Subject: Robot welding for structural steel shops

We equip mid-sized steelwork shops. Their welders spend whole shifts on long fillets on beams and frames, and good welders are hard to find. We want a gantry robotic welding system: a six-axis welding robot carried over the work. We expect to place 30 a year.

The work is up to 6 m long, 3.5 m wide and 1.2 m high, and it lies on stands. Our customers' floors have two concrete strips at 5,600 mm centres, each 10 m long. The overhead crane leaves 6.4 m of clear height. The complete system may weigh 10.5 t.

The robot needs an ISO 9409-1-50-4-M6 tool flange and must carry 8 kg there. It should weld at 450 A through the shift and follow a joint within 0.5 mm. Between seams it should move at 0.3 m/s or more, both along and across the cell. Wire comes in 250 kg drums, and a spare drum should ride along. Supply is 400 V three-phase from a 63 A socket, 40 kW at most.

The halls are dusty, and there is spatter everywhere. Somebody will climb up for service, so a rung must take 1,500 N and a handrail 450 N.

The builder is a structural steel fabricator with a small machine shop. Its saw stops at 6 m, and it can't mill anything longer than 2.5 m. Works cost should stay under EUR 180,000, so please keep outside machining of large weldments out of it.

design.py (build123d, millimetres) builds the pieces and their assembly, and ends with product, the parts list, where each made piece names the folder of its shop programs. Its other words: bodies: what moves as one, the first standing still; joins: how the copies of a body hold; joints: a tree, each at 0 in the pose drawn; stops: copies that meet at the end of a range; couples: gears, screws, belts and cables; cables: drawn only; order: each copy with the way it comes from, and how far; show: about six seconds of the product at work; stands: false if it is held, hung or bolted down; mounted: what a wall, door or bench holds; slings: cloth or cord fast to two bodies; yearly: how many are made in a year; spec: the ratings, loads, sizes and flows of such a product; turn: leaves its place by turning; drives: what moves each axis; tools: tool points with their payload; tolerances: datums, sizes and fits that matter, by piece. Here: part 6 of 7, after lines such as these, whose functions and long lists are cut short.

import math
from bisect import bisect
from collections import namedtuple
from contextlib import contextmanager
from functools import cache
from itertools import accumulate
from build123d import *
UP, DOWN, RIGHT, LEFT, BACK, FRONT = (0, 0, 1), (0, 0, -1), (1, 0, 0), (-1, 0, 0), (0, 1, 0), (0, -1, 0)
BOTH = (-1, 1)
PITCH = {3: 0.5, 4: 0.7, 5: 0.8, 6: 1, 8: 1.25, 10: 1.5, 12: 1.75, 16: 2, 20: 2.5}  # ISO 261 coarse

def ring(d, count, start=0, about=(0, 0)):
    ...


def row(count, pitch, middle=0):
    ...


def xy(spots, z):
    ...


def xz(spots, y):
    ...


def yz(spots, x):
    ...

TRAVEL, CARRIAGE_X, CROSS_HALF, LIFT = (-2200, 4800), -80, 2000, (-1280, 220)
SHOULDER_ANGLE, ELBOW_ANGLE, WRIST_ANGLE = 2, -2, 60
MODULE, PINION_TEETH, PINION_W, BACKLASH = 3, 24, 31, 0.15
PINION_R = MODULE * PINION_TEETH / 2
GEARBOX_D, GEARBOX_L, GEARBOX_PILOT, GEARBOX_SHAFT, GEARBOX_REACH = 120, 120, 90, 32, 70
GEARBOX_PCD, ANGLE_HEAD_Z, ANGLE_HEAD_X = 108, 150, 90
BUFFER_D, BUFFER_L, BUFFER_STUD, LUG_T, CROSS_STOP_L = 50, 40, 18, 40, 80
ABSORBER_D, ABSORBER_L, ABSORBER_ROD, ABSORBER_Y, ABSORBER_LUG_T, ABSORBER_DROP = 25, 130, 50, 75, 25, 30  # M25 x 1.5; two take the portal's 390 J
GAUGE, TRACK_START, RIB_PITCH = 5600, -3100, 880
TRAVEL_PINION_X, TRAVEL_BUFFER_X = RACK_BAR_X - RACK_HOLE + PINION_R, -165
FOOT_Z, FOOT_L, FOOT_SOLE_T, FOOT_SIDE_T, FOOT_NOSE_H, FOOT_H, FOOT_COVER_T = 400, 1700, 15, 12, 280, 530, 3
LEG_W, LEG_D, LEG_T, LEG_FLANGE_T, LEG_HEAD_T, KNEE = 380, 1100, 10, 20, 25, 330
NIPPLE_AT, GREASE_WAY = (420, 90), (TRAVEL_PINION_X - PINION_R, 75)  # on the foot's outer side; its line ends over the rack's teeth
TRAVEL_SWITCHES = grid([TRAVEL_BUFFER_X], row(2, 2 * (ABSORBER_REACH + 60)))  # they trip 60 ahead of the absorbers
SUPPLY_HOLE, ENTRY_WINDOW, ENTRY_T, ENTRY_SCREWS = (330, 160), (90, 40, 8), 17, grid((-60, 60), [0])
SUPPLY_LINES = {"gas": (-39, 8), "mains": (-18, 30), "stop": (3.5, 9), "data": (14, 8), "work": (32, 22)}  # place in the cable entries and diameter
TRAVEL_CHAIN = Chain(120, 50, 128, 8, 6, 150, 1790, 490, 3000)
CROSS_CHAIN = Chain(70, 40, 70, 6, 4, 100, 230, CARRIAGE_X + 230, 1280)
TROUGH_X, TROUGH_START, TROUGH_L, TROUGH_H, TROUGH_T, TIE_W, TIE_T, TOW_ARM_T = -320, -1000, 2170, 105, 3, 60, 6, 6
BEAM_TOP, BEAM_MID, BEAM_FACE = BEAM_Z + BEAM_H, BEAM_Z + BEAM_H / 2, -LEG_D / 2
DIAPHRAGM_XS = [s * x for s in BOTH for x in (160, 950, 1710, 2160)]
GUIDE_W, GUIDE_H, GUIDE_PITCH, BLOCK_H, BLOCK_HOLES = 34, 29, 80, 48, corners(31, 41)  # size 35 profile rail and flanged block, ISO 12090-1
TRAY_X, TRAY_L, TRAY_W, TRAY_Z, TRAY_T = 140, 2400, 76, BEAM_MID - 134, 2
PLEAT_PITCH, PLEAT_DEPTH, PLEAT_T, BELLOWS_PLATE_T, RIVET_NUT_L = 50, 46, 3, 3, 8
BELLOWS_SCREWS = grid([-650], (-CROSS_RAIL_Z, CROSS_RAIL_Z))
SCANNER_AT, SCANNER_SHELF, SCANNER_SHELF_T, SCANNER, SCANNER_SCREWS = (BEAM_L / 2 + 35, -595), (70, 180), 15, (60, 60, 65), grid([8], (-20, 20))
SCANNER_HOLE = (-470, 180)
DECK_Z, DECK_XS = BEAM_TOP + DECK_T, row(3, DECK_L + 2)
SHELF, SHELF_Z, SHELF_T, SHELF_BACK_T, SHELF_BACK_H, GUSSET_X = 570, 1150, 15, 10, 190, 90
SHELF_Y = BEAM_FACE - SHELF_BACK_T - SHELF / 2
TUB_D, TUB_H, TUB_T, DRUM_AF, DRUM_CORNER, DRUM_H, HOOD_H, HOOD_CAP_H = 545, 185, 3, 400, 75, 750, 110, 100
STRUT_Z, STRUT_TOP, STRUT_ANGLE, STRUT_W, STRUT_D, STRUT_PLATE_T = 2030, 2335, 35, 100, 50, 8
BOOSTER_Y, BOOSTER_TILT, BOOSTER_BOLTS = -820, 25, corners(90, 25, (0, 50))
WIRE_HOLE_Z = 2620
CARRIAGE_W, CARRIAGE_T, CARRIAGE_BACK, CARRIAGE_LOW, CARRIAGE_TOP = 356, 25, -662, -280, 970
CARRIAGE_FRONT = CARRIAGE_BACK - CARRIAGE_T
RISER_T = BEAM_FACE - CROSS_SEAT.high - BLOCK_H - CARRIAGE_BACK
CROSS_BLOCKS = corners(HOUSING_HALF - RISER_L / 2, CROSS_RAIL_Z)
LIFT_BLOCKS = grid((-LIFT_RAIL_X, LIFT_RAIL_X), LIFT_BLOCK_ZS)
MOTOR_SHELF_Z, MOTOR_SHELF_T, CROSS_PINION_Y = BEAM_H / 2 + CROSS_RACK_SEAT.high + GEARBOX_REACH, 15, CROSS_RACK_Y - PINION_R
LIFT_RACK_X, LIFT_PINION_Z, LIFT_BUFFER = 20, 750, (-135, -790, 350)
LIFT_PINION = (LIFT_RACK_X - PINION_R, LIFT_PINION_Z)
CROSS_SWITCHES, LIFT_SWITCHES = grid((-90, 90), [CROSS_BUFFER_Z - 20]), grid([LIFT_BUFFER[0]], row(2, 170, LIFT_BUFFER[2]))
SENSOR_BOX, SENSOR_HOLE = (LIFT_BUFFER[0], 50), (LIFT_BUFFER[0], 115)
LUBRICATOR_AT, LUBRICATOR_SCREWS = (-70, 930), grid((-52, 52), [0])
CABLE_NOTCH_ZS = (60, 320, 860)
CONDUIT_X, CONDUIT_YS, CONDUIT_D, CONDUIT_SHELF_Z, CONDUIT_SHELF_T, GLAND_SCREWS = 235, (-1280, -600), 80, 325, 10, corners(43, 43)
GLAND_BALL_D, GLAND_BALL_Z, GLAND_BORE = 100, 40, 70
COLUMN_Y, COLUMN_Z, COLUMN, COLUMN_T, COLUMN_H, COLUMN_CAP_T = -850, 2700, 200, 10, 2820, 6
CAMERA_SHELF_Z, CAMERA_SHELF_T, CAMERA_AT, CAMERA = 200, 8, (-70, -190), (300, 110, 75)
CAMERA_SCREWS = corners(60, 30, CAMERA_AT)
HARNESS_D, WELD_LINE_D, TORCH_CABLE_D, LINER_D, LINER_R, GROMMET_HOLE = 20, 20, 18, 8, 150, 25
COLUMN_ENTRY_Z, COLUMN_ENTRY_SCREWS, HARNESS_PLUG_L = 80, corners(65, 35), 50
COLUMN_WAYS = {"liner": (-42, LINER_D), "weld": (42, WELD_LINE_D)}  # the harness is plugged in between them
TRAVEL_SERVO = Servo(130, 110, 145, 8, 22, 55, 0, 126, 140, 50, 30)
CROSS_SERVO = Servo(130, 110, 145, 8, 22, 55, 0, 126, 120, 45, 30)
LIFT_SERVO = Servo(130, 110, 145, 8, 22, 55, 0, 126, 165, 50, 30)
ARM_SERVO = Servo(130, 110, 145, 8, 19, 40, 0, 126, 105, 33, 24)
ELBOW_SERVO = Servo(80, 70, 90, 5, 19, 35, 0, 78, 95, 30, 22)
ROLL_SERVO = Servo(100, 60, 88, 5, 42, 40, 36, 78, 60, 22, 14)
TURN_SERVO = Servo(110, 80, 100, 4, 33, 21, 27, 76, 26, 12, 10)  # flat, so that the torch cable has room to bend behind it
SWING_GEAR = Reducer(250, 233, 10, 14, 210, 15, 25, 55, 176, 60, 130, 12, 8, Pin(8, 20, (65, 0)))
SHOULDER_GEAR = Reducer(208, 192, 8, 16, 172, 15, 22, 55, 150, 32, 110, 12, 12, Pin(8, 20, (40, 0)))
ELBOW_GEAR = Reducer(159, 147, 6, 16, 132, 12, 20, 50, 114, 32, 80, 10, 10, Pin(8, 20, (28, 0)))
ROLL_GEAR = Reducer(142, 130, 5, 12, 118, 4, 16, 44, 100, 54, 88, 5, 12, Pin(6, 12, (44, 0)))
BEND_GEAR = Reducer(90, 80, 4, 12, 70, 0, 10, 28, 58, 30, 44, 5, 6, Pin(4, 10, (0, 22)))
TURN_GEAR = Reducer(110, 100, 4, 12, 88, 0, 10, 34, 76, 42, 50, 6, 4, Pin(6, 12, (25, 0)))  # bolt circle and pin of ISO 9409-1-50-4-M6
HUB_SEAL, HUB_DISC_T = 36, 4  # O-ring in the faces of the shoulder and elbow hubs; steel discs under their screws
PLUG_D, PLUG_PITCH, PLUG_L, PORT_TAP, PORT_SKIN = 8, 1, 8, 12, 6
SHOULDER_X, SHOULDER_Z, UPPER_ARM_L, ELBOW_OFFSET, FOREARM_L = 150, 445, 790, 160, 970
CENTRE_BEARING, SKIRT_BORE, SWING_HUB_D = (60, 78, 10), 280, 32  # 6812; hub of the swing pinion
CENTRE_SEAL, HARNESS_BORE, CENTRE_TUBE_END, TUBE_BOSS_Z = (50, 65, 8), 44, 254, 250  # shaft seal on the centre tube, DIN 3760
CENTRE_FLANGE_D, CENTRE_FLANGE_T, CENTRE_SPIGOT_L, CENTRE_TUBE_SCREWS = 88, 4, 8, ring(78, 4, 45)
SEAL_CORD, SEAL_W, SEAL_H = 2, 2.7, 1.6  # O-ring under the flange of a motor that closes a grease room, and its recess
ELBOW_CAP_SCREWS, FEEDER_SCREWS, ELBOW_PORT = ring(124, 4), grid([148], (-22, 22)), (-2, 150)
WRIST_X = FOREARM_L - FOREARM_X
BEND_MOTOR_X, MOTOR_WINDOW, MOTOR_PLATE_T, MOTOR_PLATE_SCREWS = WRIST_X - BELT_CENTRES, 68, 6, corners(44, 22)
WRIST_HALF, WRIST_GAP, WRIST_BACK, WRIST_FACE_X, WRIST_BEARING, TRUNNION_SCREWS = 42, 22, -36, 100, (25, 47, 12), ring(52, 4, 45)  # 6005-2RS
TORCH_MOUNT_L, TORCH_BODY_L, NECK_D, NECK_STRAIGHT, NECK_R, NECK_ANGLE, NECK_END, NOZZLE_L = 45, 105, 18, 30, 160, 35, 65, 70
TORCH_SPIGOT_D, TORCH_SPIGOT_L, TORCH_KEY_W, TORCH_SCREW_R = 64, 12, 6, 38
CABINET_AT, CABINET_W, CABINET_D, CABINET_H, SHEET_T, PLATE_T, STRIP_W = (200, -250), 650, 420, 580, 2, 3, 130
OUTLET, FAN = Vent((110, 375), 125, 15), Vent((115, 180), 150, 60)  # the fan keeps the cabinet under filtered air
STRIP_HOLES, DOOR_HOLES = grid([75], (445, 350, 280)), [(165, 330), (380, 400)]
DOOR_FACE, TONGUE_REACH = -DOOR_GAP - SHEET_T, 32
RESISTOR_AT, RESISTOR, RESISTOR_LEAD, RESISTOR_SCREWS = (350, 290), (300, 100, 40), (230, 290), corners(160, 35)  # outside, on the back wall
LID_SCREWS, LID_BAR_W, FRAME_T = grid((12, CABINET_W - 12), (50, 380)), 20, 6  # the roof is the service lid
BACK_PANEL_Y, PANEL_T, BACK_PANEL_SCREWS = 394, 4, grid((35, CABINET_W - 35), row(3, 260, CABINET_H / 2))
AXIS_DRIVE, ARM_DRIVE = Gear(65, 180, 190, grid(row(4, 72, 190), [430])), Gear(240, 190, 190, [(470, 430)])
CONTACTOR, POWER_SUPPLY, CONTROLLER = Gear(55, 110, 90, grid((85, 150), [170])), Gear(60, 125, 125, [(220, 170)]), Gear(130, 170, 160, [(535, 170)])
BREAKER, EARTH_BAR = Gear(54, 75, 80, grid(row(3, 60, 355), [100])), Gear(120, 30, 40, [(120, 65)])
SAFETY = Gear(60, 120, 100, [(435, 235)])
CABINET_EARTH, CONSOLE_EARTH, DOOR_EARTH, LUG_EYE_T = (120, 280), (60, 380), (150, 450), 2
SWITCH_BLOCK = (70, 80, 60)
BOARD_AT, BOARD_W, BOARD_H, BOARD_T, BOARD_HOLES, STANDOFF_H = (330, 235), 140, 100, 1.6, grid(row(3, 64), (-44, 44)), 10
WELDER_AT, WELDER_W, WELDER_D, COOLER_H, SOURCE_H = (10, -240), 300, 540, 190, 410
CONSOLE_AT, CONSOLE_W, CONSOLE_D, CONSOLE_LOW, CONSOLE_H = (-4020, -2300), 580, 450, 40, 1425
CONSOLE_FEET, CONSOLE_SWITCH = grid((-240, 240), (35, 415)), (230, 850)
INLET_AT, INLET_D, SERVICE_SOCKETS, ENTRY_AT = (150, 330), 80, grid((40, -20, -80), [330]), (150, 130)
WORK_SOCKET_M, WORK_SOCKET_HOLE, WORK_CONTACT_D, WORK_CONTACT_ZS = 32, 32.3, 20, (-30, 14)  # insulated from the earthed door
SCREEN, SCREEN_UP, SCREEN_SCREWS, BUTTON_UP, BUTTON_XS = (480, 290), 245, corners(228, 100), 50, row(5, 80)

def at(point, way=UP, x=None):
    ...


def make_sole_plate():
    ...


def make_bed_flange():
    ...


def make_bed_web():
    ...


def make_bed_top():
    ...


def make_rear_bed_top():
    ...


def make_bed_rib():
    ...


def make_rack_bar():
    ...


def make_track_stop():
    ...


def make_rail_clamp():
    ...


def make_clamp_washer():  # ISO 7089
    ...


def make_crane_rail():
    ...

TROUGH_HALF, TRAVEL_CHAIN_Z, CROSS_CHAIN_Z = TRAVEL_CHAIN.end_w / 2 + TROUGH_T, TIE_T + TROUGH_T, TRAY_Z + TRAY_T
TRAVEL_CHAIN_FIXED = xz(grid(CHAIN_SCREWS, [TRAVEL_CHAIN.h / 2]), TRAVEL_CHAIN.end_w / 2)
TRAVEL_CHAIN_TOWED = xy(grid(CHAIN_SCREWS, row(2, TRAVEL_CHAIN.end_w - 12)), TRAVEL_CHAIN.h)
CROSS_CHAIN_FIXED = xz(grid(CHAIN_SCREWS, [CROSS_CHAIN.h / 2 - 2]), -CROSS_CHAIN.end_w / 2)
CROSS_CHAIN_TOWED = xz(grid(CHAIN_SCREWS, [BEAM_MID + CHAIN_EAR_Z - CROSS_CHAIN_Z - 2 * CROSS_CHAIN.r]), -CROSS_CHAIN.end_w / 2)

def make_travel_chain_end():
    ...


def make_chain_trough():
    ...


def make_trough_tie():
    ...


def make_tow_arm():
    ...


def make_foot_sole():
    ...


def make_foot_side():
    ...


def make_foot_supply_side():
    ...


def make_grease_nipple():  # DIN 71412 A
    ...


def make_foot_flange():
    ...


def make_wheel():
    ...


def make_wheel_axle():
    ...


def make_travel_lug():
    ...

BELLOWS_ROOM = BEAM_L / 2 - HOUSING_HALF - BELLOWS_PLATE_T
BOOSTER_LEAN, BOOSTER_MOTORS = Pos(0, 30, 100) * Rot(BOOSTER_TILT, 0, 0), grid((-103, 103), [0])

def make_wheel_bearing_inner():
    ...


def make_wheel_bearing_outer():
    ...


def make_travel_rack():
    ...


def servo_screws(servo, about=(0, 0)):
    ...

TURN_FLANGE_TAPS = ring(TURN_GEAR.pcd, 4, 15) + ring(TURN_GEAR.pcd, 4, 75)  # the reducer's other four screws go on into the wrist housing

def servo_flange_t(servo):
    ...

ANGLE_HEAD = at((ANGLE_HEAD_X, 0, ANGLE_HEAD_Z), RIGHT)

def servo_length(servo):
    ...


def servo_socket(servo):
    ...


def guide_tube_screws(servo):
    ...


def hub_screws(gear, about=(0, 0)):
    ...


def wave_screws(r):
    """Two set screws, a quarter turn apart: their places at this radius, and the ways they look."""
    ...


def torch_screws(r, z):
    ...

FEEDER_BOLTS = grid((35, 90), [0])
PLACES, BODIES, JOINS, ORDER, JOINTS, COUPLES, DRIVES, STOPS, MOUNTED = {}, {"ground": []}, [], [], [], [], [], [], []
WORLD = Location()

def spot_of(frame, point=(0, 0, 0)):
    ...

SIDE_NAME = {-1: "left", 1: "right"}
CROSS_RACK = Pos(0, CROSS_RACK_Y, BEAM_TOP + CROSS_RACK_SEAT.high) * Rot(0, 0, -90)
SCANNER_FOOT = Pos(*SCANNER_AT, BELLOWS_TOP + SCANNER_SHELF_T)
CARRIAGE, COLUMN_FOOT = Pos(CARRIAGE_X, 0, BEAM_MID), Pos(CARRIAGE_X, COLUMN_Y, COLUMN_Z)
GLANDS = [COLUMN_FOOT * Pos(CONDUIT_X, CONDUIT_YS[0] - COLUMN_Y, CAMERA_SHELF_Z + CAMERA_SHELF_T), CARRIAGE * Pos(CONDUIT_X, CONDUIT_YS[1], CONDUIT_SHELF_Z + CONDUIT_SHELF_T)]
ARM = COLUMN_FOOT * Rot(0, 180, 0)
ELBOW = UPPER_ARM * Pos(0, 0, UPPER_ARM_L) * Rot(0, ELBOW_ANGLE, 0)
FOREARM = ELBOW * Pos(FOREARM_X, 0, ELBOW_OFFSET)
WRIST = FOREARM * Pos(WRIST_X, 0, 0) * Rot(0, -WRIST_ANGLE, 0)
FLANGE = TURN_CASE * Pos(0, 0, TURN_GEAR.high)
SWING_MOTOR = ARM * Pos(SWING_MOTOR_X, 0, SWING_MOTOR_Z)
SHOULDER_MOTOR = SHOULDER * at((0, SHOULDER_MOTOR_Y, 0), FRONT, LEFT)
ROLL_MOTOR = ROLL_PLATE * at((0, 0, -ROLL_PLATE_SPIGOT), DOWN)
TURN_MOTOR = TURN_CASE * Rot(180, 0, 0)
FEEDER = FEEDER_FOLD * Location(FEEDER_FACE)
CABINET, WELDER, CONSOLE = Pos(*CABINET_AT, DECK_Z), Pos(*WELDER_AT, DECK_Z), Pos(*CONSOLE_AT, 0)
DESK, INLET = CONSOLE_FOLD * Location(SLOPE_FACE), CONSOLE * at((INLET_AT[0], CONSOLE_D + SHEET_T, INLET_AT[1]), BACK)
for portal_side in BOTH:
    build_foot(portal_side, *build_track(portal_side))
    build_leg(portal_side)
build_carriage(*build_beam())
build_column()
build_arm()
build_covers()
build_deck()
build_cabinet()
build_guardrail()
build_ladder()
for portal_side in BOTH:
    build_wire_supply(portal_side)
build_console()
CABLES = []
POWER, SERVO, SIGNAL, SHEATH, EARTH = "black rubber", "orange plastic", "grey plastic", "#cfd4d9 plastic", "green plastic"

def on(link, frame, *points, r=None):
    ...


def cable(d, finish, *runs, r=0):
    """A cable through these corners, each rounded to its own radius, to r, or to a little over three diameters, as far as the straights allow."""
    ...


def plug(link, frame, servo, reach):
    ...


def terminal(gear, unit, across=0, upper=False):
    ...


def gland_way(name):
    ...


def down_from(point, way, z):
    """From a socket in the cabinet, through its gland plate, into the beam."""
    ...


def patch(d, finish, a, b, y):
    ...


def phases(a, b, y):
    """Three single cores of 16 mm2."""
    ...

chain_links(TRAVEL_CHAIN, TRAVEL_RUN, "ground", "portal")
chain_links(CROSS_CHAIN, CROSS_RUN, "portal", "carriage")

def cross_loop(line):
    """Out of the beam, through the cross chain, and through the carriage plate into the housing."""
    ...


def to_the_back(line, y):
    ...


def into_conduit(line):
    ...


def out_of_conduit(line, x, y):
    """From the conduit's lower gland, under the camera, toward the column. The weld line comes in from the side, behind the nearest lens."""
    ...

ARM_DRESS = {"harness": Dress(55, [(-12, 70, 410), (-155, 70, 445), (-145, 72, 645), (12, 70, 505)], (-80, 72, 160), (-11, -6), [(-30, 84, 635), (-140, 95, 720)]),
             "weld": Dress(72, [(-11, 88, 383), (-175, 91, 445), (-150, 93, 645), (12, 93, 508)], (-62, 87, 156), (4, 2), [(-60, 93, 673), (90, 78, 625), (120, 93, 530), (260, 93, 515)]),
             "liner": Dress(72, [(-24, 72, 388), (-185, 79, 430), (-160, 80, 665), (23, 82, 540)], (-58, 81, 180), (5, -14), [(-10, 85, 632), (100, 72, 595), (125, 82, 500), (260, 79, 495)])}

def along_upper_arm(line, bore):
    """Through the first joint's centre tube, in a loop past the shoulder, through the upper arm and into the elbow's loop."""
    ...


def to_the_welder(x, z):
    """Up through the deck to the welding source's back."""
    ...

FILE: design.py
for k, portal_side in enumerate(BOTH):
    foot_frame = Pos(portal_side * GAUGE / 2, 0, FOOT_Z)
    motor_frame = foot_frame * Pos(TRAVEL_PINION_X, 0, GEARBOX_L)
    cable(12, SERVO, down_from(terminal(AXIS_DRIVE, k), f"{SIDE_NAME[portal_side]} travel", BEAM_MID + 60),
          on("portal", WORLD, (spot_of(motor_frame, servo_socket(TRAVEL_SERVO))[0], 0, BEAM_MID + 60)), plug("portal", motor_frame, TRAVEL_SERVO, 100))
    for j, (x, y) in enumerate(TRAVEL_SWITCHES):
        cable(4, SIGNAL, down_from(terminal(CONTROLLER, 0, -8), f"switch {2 * k + j}", BEAM_MID + 30),
              on("portal", foot_frame, (-50, y, BEAM_MID + 30 - FOOT_Z), (-50, y, 480), (x, y, 420), (x, y, 35)))
    cable(4, SHEATH, on("portal", foot_frame, (portal_side * (LEG_W / 2 - 5.5), *NIPPLE_AT), (GREASE_WAY[0], *NIPPLE_AT), (*GREASE_WAY, NIPPLE_AT[1]), (*GREASE_WAY, -FOOT_SOLE_T)))
CROSS_MOTOR = CROSS_RACK * Pos(PINION_R, CARRIAGE_X, GEARBOX_REACH + GEARBOX_L)
LIFT_MOTOR = CARRIAGE * at((LIFT_PINION[0], CARRIAGE_BACK, LIFT_PINION_Z), BACK, LEFT) * ANGLE_HEAD
CROSS_PLUG = plug("carriage", CROSS_MOTOR, CROSS_SERVO, 38)
cable(10, SERVO, down_from(terminal(AXIS_DRIVE, 2), "cross", TRAY_Z + 50), to_the_back("cross", -600), on("carriage", Pos(CROSS_PLUG[0][1]), (150, 0, 0)), CROSS_PLUG)
cable(10, SERVO, down_from(terminal(AXIS_DRIVE, 3), "lift", TRAY_Z + 50), to_the_back("lift", -560),
      on("carriage", CARRIAGE, (-400, -560, CABLE_NOTCH_ZS[2])), plug("carriage", LIFT_MOTOR, LIFT_SERVO, 49))

WIRE_JOINT = (-400, -120, TRAY_Z + 50)
cable(HARNESS_D, SERVO, down_from(terminal(ARM_DRIVE, 0, -80), "harness", TRAY_Z + 50), into_conduit("harness"))
cable(WELD_LINE_D, POWER, to_the_welder(-35, TRAY_Z + 30)[::-1], into_conduit("weld"))
for portal_side in BOTH:
    leg_frame, booster_frame = Pos(portal_side * GAUGE / 2, 0, 0), Pos(portal_side * GAUGE / 2, BOOSTER_Y, STRUT_TOP + STRUT_PLATE_T)
    cable(6, SHEATH, on("portal", leg_frame, (0, SHELF_Y, SHELF_Z + SHELF_T + DRUM_H + HOOD_H + HOOD_CAP_H - 8), (0, SHELF_Y, STRUT_TOP + STRUT_PLATE_T)))
    cable(LINER_D, SHEATH, on("portal", booster_frame * BOOSTER_LEAN, (-3, 65, 165)), on("portal", leg_frame, (-3, -700, WIRE_HOLE_Z), (-3, -250, WIRE_HOLE_Z), (-3, -250, WIRE_JOINT[2] + 60)),
          on("portal", WORLD, WIRE_JOINT), into_conduit("liner") if portal_side < 0 else [], r=LINER_R)  # the right drum is the spare
    cable(6, POWER, on("portal", booster_frame * BOOSTER_LEAN, (4.5, 65, 165)), on("portal", leg_frame, (4.5, -700, WIRE_HOLE_Z), (4.5, 280, WIRE_HOLE_Z), (4.5, 280, BEAM_MID)),
          to_the_welder(WELDER_AT[0] + 12 * portal_side, BEAM_MID))
cable(5, SIGNAL, down_from(terminal(CONTROLLER, 0, -43, True), "camera", TRAY_Z + 50), into_conduit("camera"))
cable(8, SIGNAL, down_from(terminal(CONTROLLER, 0, 52), "welder link", BEAM_MID + 30), to_the_welder(100, BEAM_MID + 30))

SENSOR_Y, LEAD_Y = CARRIAGE_BACK + 30, CARRIAGE_FRONT - 20
BOX_SIDE, BOX_TOP, BOX_BOTTOM = (SENSOR_BOX[0] + 26, SENSOR_Y, SENSOR_BOX[1]), (SENSOR_BOX[0], SENSOR_Y, SENSOR_BOX[1] + 20), (SENSOR_BOX[0], SENSOR_Y, SENSOR_BOX[1] - 26)
cable(5, SIGNAL, down_from(terminal(CONTROLLER, 0, 8), "sensors", TRAY_Z + 50), cross_loop("sensors")[:-1], on("carriage", CARRIAGE, (-60, SENSOR_Y, 0), (*BOX_BOTTOM[:2], 0), BOX_BOTTOM))
for x, z in CROSS_SWITCHES:
    cable(4, SIGNAL, on("carriage", CARRIAGE, (x, SENSOR_Y, z - 20), (x, *BOX_SIDE[1:]), BOX_SIDE))
for (x, z), out in zip(LIFT_SWITCHES, (34, 39)):
    cable(4, SIGNAL, on("carriage", CARRIAGE, (x - 20, LEAD_Y, z), (x - out, LEAD_Y, z), (x - out, LEAD_Y, SENSOR_HOLE[1]), (x, LEAD_Y, SENSOR_HOLE[1]), (x, SENSOR_Y, SENSOR_HOLE[1]), BOX_TOP))

OIL_Z, OIL_FRONT = LUBRICATOR_AT[1] - 90, CARRIAGE_FRONT - 14


def oil_line(outlet, lane, *points):
    y = CARRIAGE_BACK + 14 + 4.5 * outlet
    cable(4, SHEATH, on("carriage", CARRIAGE, (LUBRICATOR_AT[0], y, OIL_Z + 30), (LUBRICATOR_AT[0], y, OIL_Z), (lane, y, OIL_Z), *[(u, y if v is None else v, w) for u, v, w in points]))


for k, (x, z) in enumerate(CROSS_BLOCKS):
    lane, drop = 104 + 5 * k, math.copysign(26 + 6 * k, x)
    oil_line(k, lane, (lane, None, 262), (drop, None, 262), (drop, None, z), (x - math.copysign(56, x), CARRIAGE_BACK + RISER_T + 10, z))
oil_line(4, 112, (112, None, 256), (0, None, 256), (0, CROSS_PINION_Y - PINION_R - 2 * MODULE, 256))
for k, (x, z) in enumerate(LIFT_BLOCKS):
    lane = 137 + 5 * k
    oil_line(5 + k, lane, (lane, OIL_FRONT, OIL_Z), (lane, OIL_FRONT, z + 80), (x, OIL_FRONT, z + 80), (x, OIL_FRONT, z + 56))
oil_line(9, 160, (160, OIL_FRONT, OIL_Z), (LIFT_PINION[0], OIL_FRONT, OIL_Z), (LIFT_PINION[0], OIL_FRONT - 12, LIFT_PINION_Z + PINION_R + 2 * MODULE))

# Polyurethane conduit, 2,765 between the balls of its glands. At the bottom of the lift's stroke these lean toward each other, and a radius of 240 takes 2,736.
ARCH_Z, ARCH_R = 4225, (CONDUIT_YS[1] - CONDUIT_YS[0]) / 2
CABLES.append({"d": CONDUIT_D, "finish": POWER, "through": [
    ["carriage", spot_of(GLANDS[1], (0, 0, GLAND_BALL_Z)), UP], ["carriage", [CARRIAGE_X + CONDUIT_X, CONDUIT_YS[1], ARCH_Z], UP],
    ["carriage", [CARRIAGE_X + CONDUIT_X, sum(CONDUIT_YS) / 2, ARCH_Z + ARCH_R], FRONT], ["carriage", [CARRIAGE_X + CONDUIT_X, CONDUIT_YS[0], ARCH_Z], DOWN],
    ["column", spot_of(GLANDS[0], (0, 0, GLAND_BALL_Z)), DOWN]]})

TURRET_SPLIT, ELBOW_SPLIT = (-4, -10.5, CENTRE_TUBE_END), (ELBOW_PORT[0] - 15, 10, ELBOW_PORT[1] - 12)  # break-outs of the harness
cable(HARNESS_D, SHEATH, out_of_conduit("harness", 0, -COLUMN / 2 - ENTRY_T - HARNESS_PLUG_L))
cable(HARNESS_D, SHEATH, on("column", COLUMN_FOOT, (0, -COLUMN / 2, COLUMN_ENTRY_Z)), on("column", ARM, (*TURRET_SPLIT[:2], -COLUMN_ENTRY_Z), (*TURRET_SPLIT[:2], 90)), on("turret", ARM, TURRET_SPLIT))
cable(14, SHEATH, on("turret", ARM, TURRET_SPLIT), along_upper_arm("harness", TURRET_SPLIT[:2])[1:], on("elbow", ELBOW, (-150, 97, 175), (ELBOW_SPLIT[0], 98, ELBOW_SPLIT[2]), ELBOW_SPLIT, r=ARM_DRESS["harness"].r))
cable(WELD_LINE_D, SHEATH, out_of_conduit("weld", COLUMN_WAYS["weld"][0], 10.5), along_upper_arm("weld", (-5.5, 10.5)), on("elbow", FEEDER, (45, 93, 130), (75, 84, 40), (90, 42, 22), r=ARM_DRESS["weld"].r))
cable(LINER_D, SHEATH, out_of_conduit("liner", COLUMN_WAYS["liner"][0], 0), along_upper_arm("liner", (-17, 0)), on("elbow", FEEDER, (45, 78, 145), (113, 86, 43), (128, 42, 22), r=ARM_DRESS["liner"].r), r=COLUMN / 2)
cable(5, SIGNAL, on("column", GLANDS[0], (-12, -6, GLAND_BALL_Z), (-12, -6, -45)), on("column", COLUMN_FOOT, (115, CAMERA_AT[1], CAMERA_SHELF_Z - 37), (CAMERA_AT[0] + CAMERA[0] / 2, CAMERA_AT[1], CAMERA_SHELF_Z - 37)))
cable(8, POWER, on("turret", ARM, TURRET_SPLIT, (-12, -45, 460)), plug("turret", SWING_MOTOR, ARM_SERVO, 32))
cable(8, POWER, on("turret", ARM, TURRET_SPLIT, (-8, -10, 290), (-8, -100, 300), (60, -170, 400)), plug("turret", SHOULDER_MOTOR, ARM_SERVO, 30))
cable(6, SERVO, on("elbow", ELBOW, ELBOW_SPLIT, (0, -30, 110), (0, -30, 43), (0, -98, 43), (0, -106, 36)))
cable(5, SERVO, on("elbow", ELBOW, ELBOW_SPLIT), plug("elbow", ROLL_MOTOR, ROLL_SERVO, 30))
cable(5, SERVO, on("elbow", ELBOW, ELBOW_SPLIT, (30, 0, ELBOW_OFFSET - 12), (60, 0, ELBOW_OFFSET - 12)), on("forearm", FOREARM, (60, 0, -12), (480, -34, 0), (BEND_MOTOR_X - 26, -34, 0)))
cable(4, SERVO, on("elbow", ELBOW, ELBOW_SPLIT, (30, -12, ELBOW_OFFSET), (60, -12, ELBOW_OFFSET)),
      on("forearm", FOREARM, (60, -12, 0), (460, -30, 10), (BEND_MOTOR_X - 30, -30, 20), (BEND_MOTOR_X - 30, -78, 20), (WRIST_X, -78, 0)),
      on("wrist", WRIST, (0, -14, 0)), plug("wrist", TURN_MOTOR, TURN_SERVO, 22))
TORCH_LANE = 39  # the torch cable passes the bend motor along the wall, and keeps to that lane through the fork: its slack for both ends of the bend's range
cable(TORCH_CABLE_D, POWER, on("elbow", FEEDER, (15, 42, 25), (15, 97, 25)), on("elbow", ELBOW, (110, 97, 50), (ELBOW_PORT[0], 97, ELBOW_OFFSET - 30), (ELBOW_PORT[0], 0, ELBOW_OFFSET), (80, 0, ELBOW_OFFSET)),
      on("forearm", FOREARM, (380, 0, 0), (525, 0, -TORCH_LANE), (610, 0, -TORCH_LANE)),
      on("wrist", WRIST, (-TORCH_LANE / math.sin(math.radians(WRIST_ANGLE)), 0, 0), (WRIST_FACE_X, 0, 0), r=120), on("flange", FLANGE, (0, 0, TORCH_MOUNT_L - TORCH_SPIGOT_L)))
cable(4, SIGNAL, on("flange", FLANGE, (36, -21, 25), (52, -38, 25), (48, -62, 62), (20, -62, 62)))

SUPPLY_END = (CONSOLE_AT[0] + CONSOLE_W / 2 - SHEET_T - SWITCH_BLOCK[2], CONSOLE_AT[1] + CONSOLE_SWITCH[0], CONSOLE_SWITCH[1])
STRIP_BACKS = [spot_of(CABINET, (x, deep, z)) for (x, z), deep in zip(STRIP_HOLES, (SWITCH_BLOCK[2], 45 - SHEET_T, 45 - SHEET_T))]


def floor_loop(line):
    """From the console into the trough behind the left track, through the travel chain, into the foot and up the leg."""
    lane, r, low = SUPPLY_LINES[line][0], TRAVEL_CHAIN.r, TRAVEL_CHAIN_Z + TRAVEL_CHAIN.h / 2
    door, side, hole = CONSOLE_AT[0] + ENTRY_AT[0] + lane, TROUGH_X - GAUGE / 2 + lane, SUPPLY_HOLE[0] + lane
    return (on("ground", WORLD, (door, -2070, ENTRY_AT[1]), (door, -1750, ENTRY_AT[1]), (door, -1500, 18), (side, TROUGH_START - 150, low))
            + on("ground", WORLD, (side, TRAVEL_CHAIN.bend + r, low), (side, TRAVEL_CHAIN.bend + r, low + 2 * r), r=r)
            + on("portal", WORLD, (side, hole, low + 2 * r), (side, hole, FOOT_Z + SUPPLY_HOLE[1]), (-GAUGE / 2 + 30, hole, FOOT_Z + SUPPLY_HOLE[1]), (-GAUGE / 2 + 30, hole - 130, 950),
                 (-GAUGE / 2 + 30, hole - 130, BEAM_MID)))


BOARD_FACE = spot_of(CABINET, (BOARD_AT[0], BACK_PANEL_Y - STANDOFF_H - BOARD_T, BOARD_AT[1]))
BOARD_PLUGS = {"J1": (-56, 26), "J2": (-56, -22), **{f"J{k + 3}": (x, 0) for k, x in enumerate(row(5, 20, 15))}}


def board_plug(name):
    return (BOARD_FACE[0] + BOARD_PLUGS[name][0], BOARD_FACE[1] - 10, BOARD_FACE[2] + BOARD_PLUGS[name][1])


cable(SUPPLY_LINES["mains"][1], POWER, on("ground", INLET, (0, 0, -30), (0, 0, -140)), on("ground", WORLD, (SUPPLY_END[0] - 110, *SUPPLY_END[1:]), SUPPLY_END))
DOOR_LUG, FLOOR_LUG = (DOOR_EARTH[0] - 28, CONSOLE_D - 5, DOOR_EARTH[1]), (CONSOLE_EARTH[0], CONSOLE_EARTH[1] - 28, CONSOLE_LOW + FRAME_T + 5)
cable(7, EARTH, on("ground", INLET, (-22, 0, -30), (-22, 0, -70)), on("ground", CONSOLE, (DOOR_LUG[0] - 45, *DOOR_LUG[1:]), DOOR_LUG))
cable(7, EARTH, on("ground", INLET, (-22, 12, -30), (-22, 12, -70)), on("ground", CONSOLE, (FLOOR_LUG[0], FLOOR_LUG[1] - 45, FLOOR_LUG[2]), FLOOR_LUG))
for x in BUTTON_XS[2:]:
    cable(4, SIGNAL, on("ground", DESK, (x, BUTTON_UP, -45), (x, BUTTON_UP, -75), (x, SCREEN_UP - 90, -75), (x, SCREEN_UP - 90, -50)))
RESET_LEAD, STOP_LEAD = (on("ground", DESK, (x, BUTTON_UP, -45), (x, BUTTON_UP, -120)) for x in BUTTON_XS[:2])
cable(4, SIGNAL, RESET_LEAD, STOP_LEAD[::-1])
cable(6, SIGNAL, on("ground", CONSOLE, *xz(SERVICE_SOCKETS[2:], CONSOLE_D + SHEET_T - 45), *xz(SERVICE_SOCKETS[2:], 300)), STOP_LEAD[::-1])
cable(SUPPLY_LINES["mains"][1], POWER, on("ground", WORLD, SUPPLY_END, (SUPPLY_END[0] - 105, *SUPPLY_END[1:])), floor_loop("mains"),
      on("portal", WORLD, (*gland_way("mains"), BEAM_MID), (*gland_way("mains"), DECK_Z + 100), (STRIP_BACKS[0][0], -65, STRIP_BACKS[0][2]), STRIP_BACKS[0]))
cable(SUPPLY_LINES["stop"][1], SIGNAL, STOP_LEAD, floor_loop("stop"), down_from(terminal(SAFETY, 0, -16), "stop", BEAM_MID)[::-1])
cable(SUPPLY_LINES["data"][1], SIGNAL, on("ground", DESK, (100, SCREEN_UP, -50), (100, SCREEN_UP, -120)), floor_loop("data"), down_from(terminal(CONTROLLER, 0), "data", BEAM_MID)[::-1])
for (u, v), line, x in zip(SERVICE_SOCKETS, ("work", "gas"), (-75, 40)):
    cable(SUPPLY_LINES[line][1], POWER, on("ground", CONSOLE, (u, CONSOLE_D + SHEET_T - 45, v), (u, 200, v)), floor_loop(line), to_the_welder(x, BEAM_MID))
cable(20, POWER, down_from(terminal(BREAKER, 1, 0, True), "welder", BEAM_MID + 70), to_the_welder(70, BEAM_MID + 70))
FAN_BACK, FAN_FEED = spot_of(CABINET, (CABINET_W - FAN.deep, FAN.at[0], FAN.at[1] + 30)), terminal(POWER_SUPPLY, 0, 12)
cable(4, SIGNAL, on("portal", WORLD, FAN_FEED, (FAN_FEED[0], -36, FAN_FEED[2]), (FAN_BACK[0] - 40, *FAN_BACK[1:]), FAN_BACK))
patch(4, SIGNAL, spot_of(CABINET, (DOOR_HOLES[1][0], 45 + DOOR_FACE, DOOR_HOLES[1][1])), terminal(CONTROLLER, 0, 8, True), -160)
phases(STRIP_BACKS[0], terminal(CONTACTOR, 0, 0, True), -120)
phases(terminal(CONTACTOR, 0), terminal(CONTACTOR, 1, 0, True), -10)
for k in (1, 2):
    phases(terminal(CONTACTOR, 1), terminal(BREAKER, k), -10 * k)
for k in range(4):
    patch(12, POWER, terminal(BREAKER, 2, 0, True), terminal(AXIS_DRIVE, k, 0, True), -80)
patch(12, POWER, terminal(BREAKER, 2, 0, True), terminal(ARM_DRIVE, 0, -80, True), -90)
phases(terminal(CONTACTOR, 0, 0, True), terminal(BREAKER, 0), -30)
patch(8, POWER, terminal(BREAKER, 0, 0, True), terminal(POWER_SUPPLY, 0, 0, True), -30)
patch(7, EARTH, STRIP_BACKS[0], terminal(EARTH_BAR, 0, -45), -140)
BEAM_LUG = spot_of(CABINET, (CABINET_EARTH[0] + 28, CABINET_EARTH[1], PLATE_T + 5))
cable(7, EARTH, on("portal", WORLD, terminal(EARTH_BAR, 0, 45), (BEAM_LUG[0] + 17, 70, DECK_Z + 65), (BEAM_LUG[0] + 50, *BEAM_LUG[1:]), BEAM_LUG))
patch(8, POWER, spot_of(CABINET, (RESISTOR_LEAD[0], CABINET_D - 12, RESISTOR_LEAD[1])), terminal(AXIS_DRIVE, 3, 18), -66)
patch(6, SIGNAL, terminal(POWER_SUPPLY, 0), terminal(SAFETY, 0, -6), -10)
patch(5, SIGNAL, terminal(POWER_SUPPLY, 0), terminal(CONTROLLER, 0, -43), -50)
patch(5, SIGNAL, STRIP_BACKS[2], terminal(SAFETY, 0, 2), -60)
patch(5, SIGNAL, STRIP_BACKS[1], terminal(CONTROLLER, 0, 38), -185)
SCANNER_WAY = (SCANNER_HOLE[0], BEAM_MID + SCANNER_HOLE[1])
cable(5, SIGNAL, down_from(terminal(SAFETY, 0, 10), "scanner", BEAM_MID), on("portal", WORLD, (DIAPHRAGM_XS[-1] + 100, -100, BEAM_MID), (GAUGE / 2, *SCANNER_WAY), (SCANNER_AT[0], *SCANNER_WAY)),
      on("portal", SCANNER_FOOT, (0, SCANNER_HOLE[0] - SCANNER_AT[1], 12), (0, SCANNER[1] / 2, 12)))
patch(4, SIGNAL, terminal(SAFETY, 0, 18), terminal(CONTROLLER, 0, 0, True), -45)
for k in range(2):
    patch(5, SIGNAL, terminal(SAFETY, 0, 8 + 8 * k, True), terminal(CONTACTOR, k, 20, True), -15)
    patch(6, SIGNAL, terminal(SAFETY, 0, -6 - 10 * k, True), board_plug(f"J{k + 1}"), -5)
for k, amplifier in enumerate([*(terminal(AXIS_DRIVE, unit, -18) for unit in range(4)), terminal(ARM_DRIVE, 0)]):
    patch(6, SIGNAL, board_plug(f"J{k + 3}"), amplifier, -70)
patch(6, SIGNAL, terminal(CONTROLLER, 0, 43, True), terminal(ARM_DRIVE, 0, 80), -70)
patch(6, SIGNAL, terminal(ARM_DRIVE, 0, 0, True), terminal(AXIS_DRIVE, 3, 18, True), -90)
for k in range(3):
    patch(6, SIGNAL, terminal(AXIS_DRIVE, k + 1, 18, True), terminal(AXIS_DRIVE, k, 18, True), -60)


# ---------------------------------------------------------------- list of pieces

WHITE, BLACK, YELLOW, GREY, ARM_WHITE = "#e4e7e8 paint", "#1b1c1d paint", "#c7a62e paint", "#75797a paint", "#dfe4ea paint"
S355, S235, DC01 = "structural steel S355", "mild steel S235", "steel DC01"


def made(material, finish, *names):
    return {n: {"folder": n.lower().replace(" ", "_"), "material": material, "finish": finish} for n in names}


def bought(what, material, parts):
    """parts: name: (finish, grams, threads if any)."""
    return {n: {"bought": what, "material": material, "finish": p[0], "grams": p[1], **({"threads": p[2]} if p[2:] else {})} for n, p in parts.items()}


def threads(points, way, m, depth, male=False, pitch=None, frame=WORLD):
    ends = [(p, tuple(Vector(p) - Vector(way) * depth)) for p in points]
    return [{"male": male, "d": m, "pitch": pitch or PITCH[m], "from": spot_of(frame, a), "to": spot_of(frame, b)} for a, b in ends]


def set_screw_tap(servo, d):
    return threads([(-d / 2, 0, 8)], LEFT, 5, (d - servo.shaft) / 2)


def servo_unit(name, rating, grams):
    return bought(f"AC servo motor {rating}, with 24 V spring brake and multi-turn absolute encoder", "steel", {
        f"{name} stator": (BLACK, round(0.56 * grams)), f"{name} rotor": ("ground steel", round(0.26 * grams)),
        f"{name} brake": (BLACK, round(0.15 * grams)), f"{name} encoder": ("black plastic", round(0.03 * grams))})


def wave_taps(servo, gear, m):
    return [tap for point, way in wave_screws((gear.bore - 1) / 2) for tap in threads([point], way, m, (gear.bore - 1 - servo.shaft) / 2)]


def reducer_unit(name, gear, what, grams, **inputs):
    """inputs: part=(grams, threads if any)."""
    taps = [] if gear in (BEND_GEAR, ROLL_GEAR) else [threads(xy(hub_screws(gear), gear.high), UP, gear.hub_screw, 2 * gear.hub_screw)]
    return bought(what, "steel", {f"{name} reducer case": ("blackened steel", round(0.4 * grams)), f"{name} reducer hub": ("ground steel", round(0.6 * grams), *taps),
                                  **{f"{name} {part.replace('_', ' ')}": ("ground steel", *more) for part, more in inputs.items()}})


def gearbox_taps(motor_face):
    return threads(xy(ring(GEARBOX_PCD, 4, 45), 0), DOWN, 8, 18) + threads(xy(servo_screws(TRAVEL_SERVO), 0), UP, 8, 18, frame=motor_face)


BLOCK_TAPS, PANEL_THREAD = threads(xy(BLOCK_HOLES, BLOCK_H), UP, 10, 18), threads([(0, 0, 0)], UP, 22, 14, True, 1.5)
GEAR_TAP, SWITCH_CONTACTS = set_screw_tap(ARM_SERVO, 30), ("light grey plastic", 350, threads([(0, 0, 0)], DOWN, 22, 12, pitch=1.5))
WORK_SOCKET = "insulated welding cable panel socket 95 to 120 mm2, 500 A"
STANDARDS = {"Screw": "ISO4762", "Bolt": "ISO4017", "Button screw": "ISO7380", "Set screw": "ISO4026", "Dowel": "ISO2338"}
PIECES = {
    **made(S355, BLACK, "Sole plate", "Bed flange", "Bed web", "Bed top", "Rear bed top", "Bed rib", "Rack bar", "Track stop", "Rail clamp", "Rail claw", "Travel lug",
           "Roller spacer", "Arm adapter", "Scanner shelf"),
    **made(S355, WHITE, "Foot sole", "Foot side", "Foot ladder side", "Foot supply side", "Foot flange", "Axle block", "Leg flange", "Leg front", "Pierced leg front", "Leg back",
           "Leg inner wall", "Leg outer wall", "Leg ladder wall", "Knee plate", "Leg diaphragm", "Leg head", "Beam bottom", "Beam top", "Beam front", "Beam back", "Beam diaphragm",
           "Beam end", "Cross rail seat", "Cross rack seat", "Cross stop", "Carriage plate", "Block riser", "Motor shelf", "Shelf rib", "Conduit shelf", "Cross lug", "Lift lug",
           "Column tube", "Column cap", "Column strip", "Lift rail seat", "Lift rack seat", "Lift dog", "Camera shelf"),
    **made(DC01, WHITE, "Foot cover", "Hand hole cover", "Cable tray", "Carriage housing", "Housing side",
           "Console side", "Console switch side", "Console apron", "Console desk", "Console door"),
    **made(S235, WHITE, "Booster strut", "Strut foot", "Booster plate", "Feeder bracket", "Console floor", "Console back", "Tow arm", "Tow bracket", "Bellows glide", "Bellows keeper",
           "Toe plate", "End toe plate"),
    **made(S235, BLACK, "Shelf back", "Drum shelf", "Shelf gusset", "Drum tub", "Bellows plate", "Grab bracket", "Chain trough", "Trough tie"),
    **made(DC01, BLACK, "Rack guard"),
    **made(S235, GREY, "Deck plate", "Middle deck plate", "Panel rail", "Lid bar"),
    **made(S355, YELLOW, "Post foot", "Guard post"),
    **made(S235, YELLOW, "Hand rail", "End hand rail", "Short knee rail", "Knee rail", "Long knee rail", "End knee rail",
           "Ladder stringer", "Grab post", "Grab top", "Grab tie", "Rung", "Ladder stay", "Stay tab", "Cage hoop", "Cage bar", "Gate plate"),
    **made(DC01, GREY, "Cabinet floor", "Cabinet shell", "Cabinet roof", "Switch strip", "Door frame", "Cabinet door"),
    **made(S235, "zinc steel", "Back panel"),
    **made("alloy steel 42CrMo4", "ground steel", "Wheel"),
    **made("steel C45", "blackened steel", "Wheel axle", "Wheel spacer", "Wrist trunnion", "Swing centre tube"),
    **made(S355, "zinc steel", "Shoulder hub disc", "Elbow hub disc"),
    **made("cast iron", "#25292c paint", "Arm base"),
    **made("cast iron", ARM_WHITE, "Turret"),
    **made("aluminium A356", ARM_WHITE, "Upper arm", "Elbow housing", "Forearm"),
    **made("aluminium 6061-T6", ARM_WHITE, "Roll plate", "Wrist housing"),
    **made("aluminium 6061-T6", "aluminium", "Bend motor plate"),
    **made("PA12", ARM_WHITE, "Turret hood", "Elbow motor cap", "Belt cover", "Cable cover", "Upper arm cover"),
    **made("PA12", "black plastic", "Shoulder cap", "Elbow cap", "Forearm hatch", "Roll guide tube", "Turn guide tube"),
    **made("FR4", "green plastic", "Stop board"),

    **bought("light crane rail 24 kg/m, head machined, 8,800 long", "steel", {"Crane rail": ("#a3a8ab paint", 211000)}),
    **bought("rack and pinion set, module 3, 24 teeth, 7,500 long, hardened and ground", "steel", {"Travel rack": ("blackened steel", 43700), "Travel pinion": ("ground steel", 760)}),
    **bought("rack and pinion set, module 3, 24 teeth, 4,200 long, hardened and ground", "steel", {"Cross rack": ("blackened steel", 24500), "Cross pinion": ("ground steel", 760)}),
    **bought("rack and pinion set, module 3, 24 teeth, 1,580 long, hardened and ground", "steel", {"Lift rack": ("ground steel", 9200), "Lift pinion": ("ground steel", 760)}),
    **bought("profile rail and carriage 35, flanged, 4480 long, 49.5 kN", "bearing steel", {"Cross rail": ("ground steel", 28200), "Cross block": ("ground steel", 1560, BLOCK_TAPS)}),
    **bought("profile rail and carriage 35, flanged, 2240 long, 49.5 kN", "bearing steel", {"Lift rail": ("ground steel", 14100), "Lift block": ("ground steel", 1560, BLOCK_TAPS)}),
    **bought("ball bearing 6210-2RS", "bearing steel", {"Wheel bearing inner": ("ground steel", 160), "Wheel bearing outer": ("ground steel", 300)}),
    **bought("ball bearing 6812", "bearing steel", {"Centre bearing inner": ("ground steel", 38), "Centre bearing outer": ("ground steel", 66)}),
    **bought("rotary shaft seal 50 x 65 x 8, type A, nbr", "rubber NBR", {"Centre shaft seal": ("black rubber", 22)}),
    **bought("taper screw plug DIN906 M8x1, steel, hexagon socket 4", S235, {"Grease plug": ("blackened steel", 2.5, threads([(0, 0, 0)], UP, PLUG_D, PLUG_L, True, PLUG_PITCH))}),
    "Wrist bearing inner": {"bought": "BEARING 6005"}, "Wrist bearing outer": {"bought": "BEARING 6005"},
    **bought("cam follower KRE52 with eccentric collar, sealed", "bearing steel", {"Guide roller": ("blackened steel", 460, threads([(0, 0, 40.5)], UP, 20, 21, True, 1.5))}),
    **bought("grease nipple DIN71412 A M6x1", "steel", {"Grease nipple": ("zinc steel", 3, threads([(0, 0, 0)], UP, 6, 5.5, True))}),
    **bought("drag chain 104 x 38 inside, R150, 4,190 long: end bracket with strain relief", "PA6", {
        "Travel chain end": ("black plastic", 190, threads(TRAVEL_CHAIN_FIXED, BACK, 6, 12) + threads(TRAVEL_CHAIN_TOWED, UP, 6, 12))}),
    **bought("drag chain 58 x 32 inside, R100, 2,490 long: fixed end bracket with strain relief", "PA6", {"Cross chain end": ("black plastic", 75, threads(CROSS_CHAIN_FIXED, FRONT, 4, CROSS_CHAIN.cheek))}),

    **bought("drag chain 58 x 32 inside: moving end bracket with strain relief", "PA6", {"Cross chain tow end": ("black plastic", 115, threads(CROSS_CHAIN_TOWED, FRONT, 4, CROSS_CHAIN.cheek))}),
    "Clamp washer": {"bought": "ISO7089 M16", "finish": "blackened steel"},
    "Roller nut": {"bought": "ISO4032 M20x1.5"}, "Foot nut": {"bought": "ISO4032 M10"}, "Lock nut M4": {"bought": "ISO10511 M4"}, "Lock nut M6": {"bought": "ISO7040 M6"},
    # The rod is drawn run out, in one piece with the body
    **bought("hydraulic shock absorber M25 x 1.5, stroke 40, 390 J", "steel", {"Shock absorber": ("blackened steel", 400, threads([(0, 0, ABSORBER_L / 2)], UP, ABSORBER_D, ABSORBER_L, True, 1.5))}),
    **bought("lock nut M25 x 1.5", "steel", {"Absorber nut": ("blackened steel", 18, threads([(0, 0, 8)], UP, ABSORBER_D, 8, pitch=1.5))}),
    **bought("polyurethane buffer 50 x 40, M10 stud", "polyurethane", {"Buffer": ("black rubber", 120, threads([(0, 0, 0)], UP, 10, BUFFER_STUD, True))}),
    **bought("inductive limit switch 40 x 40, 24 V, normally closed", "PBT", {"Limit switch": ("yellow plastic", 130)}),
    **bought("inductive limit switch M12, quasi-flush, range 6 mm, 24 V, normally closed", "brass", {"Barrel switch": ("nickel", 40, threads([(0, 0, 0)], UP, 12, 22, True, 1))}),
    **bought("M12 distribution box, four ports", "PBT", {"Sensor box": ("black plastic", 70)}),
    **bought("spring-driven central lubricator 250 ml, ten outlets", "PA6", {"Lubricator": ("light grey plastic", 700)}),
    **bought(WORK_SOCKET, "brass", {"Work lead socket": ("brass", 110)}),
    **bought(WORK_SOCKET, "PA6", {"Work socket body": ("black plastic", 40, threads([(0, 0, 0)], UP, WORK_SOCKET_M, 14, True, 1.5))}),
    **bought("panel nut M32 x 1.5", "PA6", {"Work socket nut": ("black plastic", 6, threads([(0, 0, 7)], UP, WORK_SOCKET_M, 7, pitch=1.5))}),
    **bought("bulkhead quick coupling for shielding gas", "brass", {"Gas coupling": ("brass", 140, PANEL_THREAD)}),
    **bought("push-in rubber grommet 25 x 17", "rubber", {"Grommet": ("black rubber", 7)}),
    **bought("push-in oval rubber grommet 110 x 50", "rubber", {"Port grommet": ("light grey plastic", 16)}),
    **bought("push-in rubber grommet 66 x 62", "rubber", {"Elbow grommet": ("light grey plastic", 14)}),
    **bought("push-in oval rubber grommet 260 x 60", "rubber", {"Loop grommet": ("black rubber", 35)}),
    **bought("clip-on edge strip with a spring steel core, for 8 mm plate, 700 long", "rubber", {"Edge strip": ("black rubber", 100)}),
    **bought("self-adhesive foam gasket 10 x 4.5, EPDM", "foam", {"Door gasket": ("black rubber", 12)}),
    **bought("split gland plate with rubber inserts and strain relief, IP54, seventeen ways", "PA6", {"Gland plate": ("black plastic", 650)}),
    **bought("split cable entry gland with a keyed bulkhead connector for six servo motors", "PA6", {"Column entry gland": ("black plastic", 220), "Harness plug": ("black plastic", 260)}),
    **bought("split cable entry gland with rubber inserts and strain relief, five ways", "PA6", {"Cable entry gland": ("black plastic", 130)}),
    **bought("crimp ring terminal M6, 16 mm2, for the protective earth", "copper", {"Earth lug": ("nickel", 12)}),
    **bought("protective earth terminal bar, 16 mm2", "brass", {"Earth bar": ("brass", 250)}),
    **{key: entry for name, amps in (("Control", 6), ("Welder", 40), ("Drive", 25))
       for key, entry in bought(f"circuit breaker 3-pole 400 V, C {amps} A, on its mounting foot", "PA6", {f"{name} breaker": ("light grey plastic", 380)}).items()},
    **bought("mains inlet IEC 60309, 400 V 63 A, five poles", "PA6", {"Mains inlet": ("#b01e1e plastic", 520, threads(xy(GLAND_SCREWS, 12), UP, 6, 12))}),
    **bought("planetary reducer 120, 20 to 1, 260 N m", "steel", {"Gearbox case": ("aluminium", 5600, gearbox_taps(Pos(0, 0, GEARBOX_L))), "Gearbox output": ("ground steel", 2100), "Gearbox sun": ("ground steel", 300, set_screw_tap(TRAVEL_SERVO, 34))}),
    **bought("right-angle planetary reducer 120, 40 to 1, 320 N m", "steel", {"Lift gearbox case": ("aluminium", 10500, gearbox_taps(ANGLE_HEAD)), "Lift gearbox output": ("ground steel", 2700), "Lift gearbox input": ("ground steel", 300, set_screw_tap(LIFT_SERVO, 34))}),
    **servo_unit("Travel", "130, 400 V 2 kW, 9.55 N m, 2000 rpm", 9500),
    **servo_unit("Cross", "130, 400 V 1.5 kW, 7.2 N m, 2000 rpm", 8200),
    **servo_unit("Lift", "130, 400 V 3 kW, 9.55 N m, 3000 rpm", 11000),
    **servo_unit("Arm", "130 short, 400 V 2 kW, 7.7 N m, 3600 rpm at most", 7000),
    **servo_unit("Elbow", "80, 400 V 1 kW, 3.2 N m, 5000 rpm at most", 3500),
    **servo_unit("Roll", "hollow shaft 36, 400 V 400 W, 1.27 N m, 5000 rpm at most", 1900),
    **servo_unit("Bend", "60, 400 V 200 W, 0.64 N m, 6000 rpm at most", 1200),
    **servo_unit("Turn", "flat, hollow shaft 27, 400 V 150 W, 0.48 N m, 6000 rpm at most", 1000),
    **reducer_unit("Swing", SWING_GEAR, "hollow cycloidal reducer 100C, 121 to 1, 980 N m, with main bearings and seal", 14600, input_gear=(190, set_screw_tap(ARM_SERVO, SWING_HUB_D)), centre_gear=(1600,)),
    **reducer_unit("Shoulder", SHOULDER_GEAR, "cycloidal reducer 100N, 121 to 1, 1000 N m, with main bearings and seal", 13000, input_gear=(280, GEAR_TAP)),
    **reducer_unit("Elbow", ELBOW_GEAR, "cycloidal reducer 42N, 121 to 1, 412 N m, with main bearings and seal", 6300, input_gear=(240, GEAR_TAP)),
    **reducer_unit("Roll", ROLL_GEAR, "hollow strain wave reducer unit 32, 50 to 1, 76 N m, with crossed-roller bearing for 580 N m and seal", 3200, wave_generator=(200, wave_taps(ROLL_SERVO, ROLL_GEAR, 5))),
    **reducer_unit("Bend", BEND_GEAR, "strain wave reducer unit 20 with input shaft, 80 to 1, 34 N m, with crossed-roller bearing and seal", 700, wave_generator=(130,)),
    **reducer_unit("Turn", TURN_GEAR, "hollow strain wave reducer unit 25, 50 to 1, 39 N m, with crossed-roller bearing and seal", 1400, wave_generator=(60, wave_taps(TURN_SERVO, TURN_GEAR, 4))),
    **{f"{name} O-ring": {"bought": f"ORING {gear.barrel - 5}x3", "material": "rubber NBR"} for name, gear in (("Swing", SWING_GEAR), ("Shoulder", SHOULDER_GEAR), ("Elbow", ELBOW_GEAR))},
    **{f"{name} motor seal": {"bought": f"ORING {servo.pilot}x{SEAL_CORD}", "material": "rubber NBR"} for name, servo in (("Arm", ARM_SERVO), ("Elbow", ELBOW_SERVO))},
    **{name: {"bought": f"ORING {bore}x{SEAL_CORD}", "material": "rubber NBR"} for name, bore in (("Hub seal", HUB_SEAL), ("Centre tube seal", SWING_GEAR.bore))},
    **bought("pleated way cover of spark-resistant fabric with PVC stiffeners and end frames, left", "fabric", {"Left bellows": ("#1d1e1e fabric", 9000, threads(yz(BELLOWS_SCREWS, 0), LEFT, 6, RIVET_NUT_L))}),
    **bought("pleated way cover of spark-resistant fabric with PVC stiffeners and end frames, right", "fabric", {"Right bellows": ("#1d1e1e fabric", 9500, threads(yz(BELLOWS_SCREWS, BELLOWS_ROOM - CARRIAGE_X), RIGHT, 6, RIVET_NUT_L))}),
    **bought("timing pulley HTD 3M, 30 teeth, 9 mm belt, bore 12", "aluminium", {"Pulley": ("aluminium", 24, threads([(-11, 0, -3.5)], LEFT, 4, 5))}),
    **bought("timing belt HTD 3M, 9 wide, endless, 480 long, 160 teeth", "rubber", {"Wrist belt": ("black rubber", 11)}),
    **bought("ribbed tube plug 40 x 40", "LDPE", {"Tube plug": ("#c7a62e plastic", 8)}),
    **bought("self-closing ladder gate 560 x 760, steel tube, three rails, with spring hinge", S235, {"Ladder gate": (YELLOW, 7000)}),
    **bought("flanged ball-joint gland for corrugated conduit 80, 20 degrees each way", "PA6", {"Conduit gland": ("white plastic", 360), "Upper conduit gland": ("black plastic", 360)}),
    **bought("3D overview camera, 450 nm laser, 2 to 4 m, IP65, 24 V", "aluminium", {
        "Overview camera": (WHITE, 2600, threads([(x - CAMERA_AT[0], y - CAMERA_AT[1], 0) for x, y in CAMERA_SCREWS], UP, 6, 12)), "Camera window": ("black plastic", 300)}),
    **bought("laser seam camera, 450 nm, 300 to 800 mm, IP65, 24 V", "aluminium", {"Seam camera": (BLACK, 300)}),
    **bought("hollow torch mount with crash sensor and insulator, 24 V", "aluminium", {
        "Crash mount": ("aluminium", 650, threads([(0, 46, 16), (0, 46, 32)], BACK, 4, 10))}),
    **bought("liquid-cooled robot MAG torch 550 A, neck 35 degrees", "copper", {
        "Torch body": ("black plastic", 600, [tap for point, way in torch_screws(TORCH_SPIGOT_D / 2, 0) for tap in threads([point], way, 5, 10)]),
        "Torch neck": ("copper", 380), "Contact tip": ("copper", 40), "Gas nozzle": ("copper", 110)}),
    **bought("four-roll wire feeder 42 V, with wire-end switch", "aluminium", {"Wire feeder": (BLACK, 3800, threads(xy(FEEDER_BOLTS, 0), DOWN, 6, 14))}),
    **bought("four-roll wire booster 42 V, two motors", "aluminium", {"Wire booster": (BLACK, 9000, threads(xy(BOOSTER_BOLTS, 0), DOWN, 8, 16)), "Booster motor": (WHITE, 2000)}),
    **bought("drum of 1.2 mm welding wire, 250 kg", "fibreboard", {"Wire drum": ("#c47f2f paint", 260000)}),
    **bought("conical pay-off hood for a wire drum", "PC", {"Drum hood": ("#aeb4b9 plastic", 700), "Hood cap": ("black plastic", 300)}),
    **bought("MAG welding inverter 400 V, 500 A at 100% duty, with 42 V power supply for the feeders, on its water cooler, with flow and gas pressure switches", "steel", {
        "Water cooler": (BLACK, 32000), "Welding source": (BLACK, 58000), "Welder bezel": ("#1f5c8c plastic", 1500), "Welder socket strip": ("#5c6a78 plastic", 600)}),
    **bought("servo amplifier 400 V, 3 kW, 25 A peak, safe torque off, brake output", "aluminium", {"Axis amplifier": ("#3a3d40 plastic", 2700)}),
    **bought("six-axis servo amplifier 400 V, 6 kW, 20 A peak an axis, safe torque off, brake outputs", "aluminium", {"Arm amplifier": ("#3a3d40 plastic", 9000)}),
    **bought("contactor 3-pole 400 V 80 A, coil 24 V, mirror contact", "PA6", {"Contactor": ("light grey plastic", 850)}),
    **bought("power supply 400 V to 24 V, 20 A, with electronic fuses", "aluminium", {"Power supply": ("aluminium", 1300)}),
    **bought("motion controller 24 V, ten EtherCAT axes, with I/O and welder interface", "aluminium", {"Motion controller": ("#2c4f7c paint", 2500)}),
    **bought("safety controller 24 V, PL e, pulsed two-channel inputs, monitored reset and feedback, four safe outputs and a delayed force-guided relay 8 A", "PA6", {"Safety controller": ("yellow plastic", 450)}),
    **bought("safety laser scanner 24 V, PL d, 3 m field, two safe outputs", "aluminium", {"Deck scanner": ("#b9bdc0 paint", 500, threads(xy(SCANNER_SCREWS, 0), DOWN, 5, 12))}),
    **bought("panel socket for a fence switch or light curtain, eight poles, 24 V", "brass", {"Guard socket": ("nickel", 70, PANEL_THREAD)}),
    **bought("braking resistor 100 ohm, 600 W, 6 kW for 6 s, IP65, with touch guard and thermal switch", "aluminium", {"Braking resistor": ("aluminium", 2200)}),
    **bought("hexagon standoff M3 x 10, male and female", "brass", {"Board standoff": ("brass", 2, threads([(0, 0, 0)], UP, 3, 6, True) + threads([(0, 0, STANDOFF_H)], UP, 3, 7))}),
    **bought("filter fan 150, 24 V 12 W, IP54", "ABS V0", {"Filter fan": ("black plastic", 600)}),
    **bought("outlet filter 125, IP54", "ABS V0", {"Outlet filter": ("black plastic", 120)}),
    **bought("lift-off cabinet corner hinge 60", "zinc", {"Door hinge": ("zinc steel", 70)}),
    **bought("quarter-turn cabinet handle", "zinc", {"Door handle": ("chrome", 220, PANEL_THREAD + threads([(0, 0, -45)], DOWN, 6, 12)), "Door tongue": ("zinc steel", 40)}),
    **bought("status display 24 V for a 22 mm hole", "ABS V0", {"Status display": ("black plastic", 150, PANEL_THREAD)}),
    **bought("push button 22 mm, 24 V", "PA6", {"Push button": ("black plastic", 45, PANEL_THREAD)}),
    **bought("emergency stop button 22 mm, two break contacts", "PA6", {"Stop button": ("#b01e1e plastic", 70, PANEL_THREAD)}),
    **bought("main switch 3-pole 400 V 80 A, centre fixing", "PA6", {"Main switch": ("#8e1a1a plastic", 90, PANEL_THREAD), "Main switch block": SWITCH_CONTACTS}),
    **bought("supply switch 3-pole 400 V 80 A, centre fixing", "PA6", {"Supply switch": ("white plastic", 100, PANEL_THREAD), "Supply switch block": SWITCH_CONTACTS}),
    **bought("panel nut M22 x 1.5", "brass", {"Panel nut": ("nickel", 12, threads([(0, 0, 6)], UP, 22, 6, pitch=1.5))}),
    **bought("levelling foot M10, pad 56", "steel", {"Console foot": ("black plastic", 110, threads([(0, 0, CONSOLE_LOW + 25)], UP, 10, 45, True))}),
    **bought("panel computer with touch screen and vision software, 24 V 80 W", "aluminium", {"Panel computer": (BLACK, 5500, threads(xy(SCREEN_SCREWS, 0), DOWN, 4, 8)), "Screen glass": ("#7fb5b5 plastic", 250)}),
    **{name: {"bought": f"{STANDARDS[name.rpartition(' ')[0]]} {name.rpartition(' ')[2]}"} for name in PLACES if name.rpartition(" ")[0] in STANDARDS},
}
PIECES["Bolt M16x45"]["finish"] = "blackened steel"
PIECES["Turn stator"]["threads"] = threads(xy(TURN_FLANGE_TAPS, 0), DOWN, TURN_SERVO.screw, servo_flange_t(TURN_SERVO))
PIECES["Swing reducer hub"]["threads"] += threads(xy(CENTRE_TUBE_SCREWS, SWING_GEAR.high), UP, 4, 10)
for motor_name, hollow in (("Roll", ROLL_SERVO), ("Turn", TURN_SERVO)):
    PIECES[f"{motor_name} encoder"]["threads"] = threads(xy(guide_tube_screws(hollow), servo_length(hollow)), UP, 3, 7)
PIECES["Roll reducer case"]["finish"] = PIECES["Elbow reducer case"]["finish"] = ARM_WHITE


def copies(name, piece):
    return [Part(piece.wrapped.Moved(place.wrapped)) for place in PLACES[name]]


if __name__ == "__main__":
    assembly = Compound(children=[
        *copies("Sole plate", make_sole_plate()),  # Sole plate
        *copies("Bed flange", make_bed_flange()),  # Bed flange
        *copies("Bed web", make_bed_web()),  # Bed web
        *copies("Bed top", make_bed_top()),  # Bed top
        *copies("Rear bed top", make_rear_bed_top()),  # Rear bed top
        *copies("Bed rib", make_bed_rib()),  # Bed rib
        *copies("Trough tie", make_trough_tie()),  # Trough tie
        *copies("Chain trough", make_chain_trough()),  # Chain trough
        *copies("Travel chain end", make_travel_chain_end()),  # Travel chain end
        *copies("Track stop", make_track_stop()),  # Track stop
        *copies("Crane rail", make_crane_rail()),  # Crane rail
        *copies("Rail clamp", make_rail_clamp()),  # Rail clamp
        *copies("Clamp washer", make_clamp_washer()),  # Clamp washer
        *copies("Rack bar", make_rack_bar()),  # Rack bar
        *copies("Travel rack", make_travel_rack()),  # Travel rack
        *copies("Foot sole", make_foot_sole()),  # Foot sole
        *copies("Travel lug", make_travel_lug()),  # Travel lug
        *copies("Foot supply side", make_foot_supply_side()),  # Foot supply side
        *copies("Foot side", make_foot_side()),  # Foot side
        *copies("Foot flange", make_foot_flange()),  # Foot flange
        *copies("Tow arm", make_tow_arm()),  # Tow arm
        *copies("Grease nipple", make_grease_nipple()),  # Grease nipple
        *copies("Wheel axle", make_wheel_axle()),  # Wheel axle
        *copies("Wheel bearing inner", make_wheel_bearing_inner()),  # Wheel bearing inner
        *copies("Wheel bearing outer", make_wheel_bearing_outer()),  # Wheel bearing outer
        *copies("Wheel", make_wheel()),  # Wheel
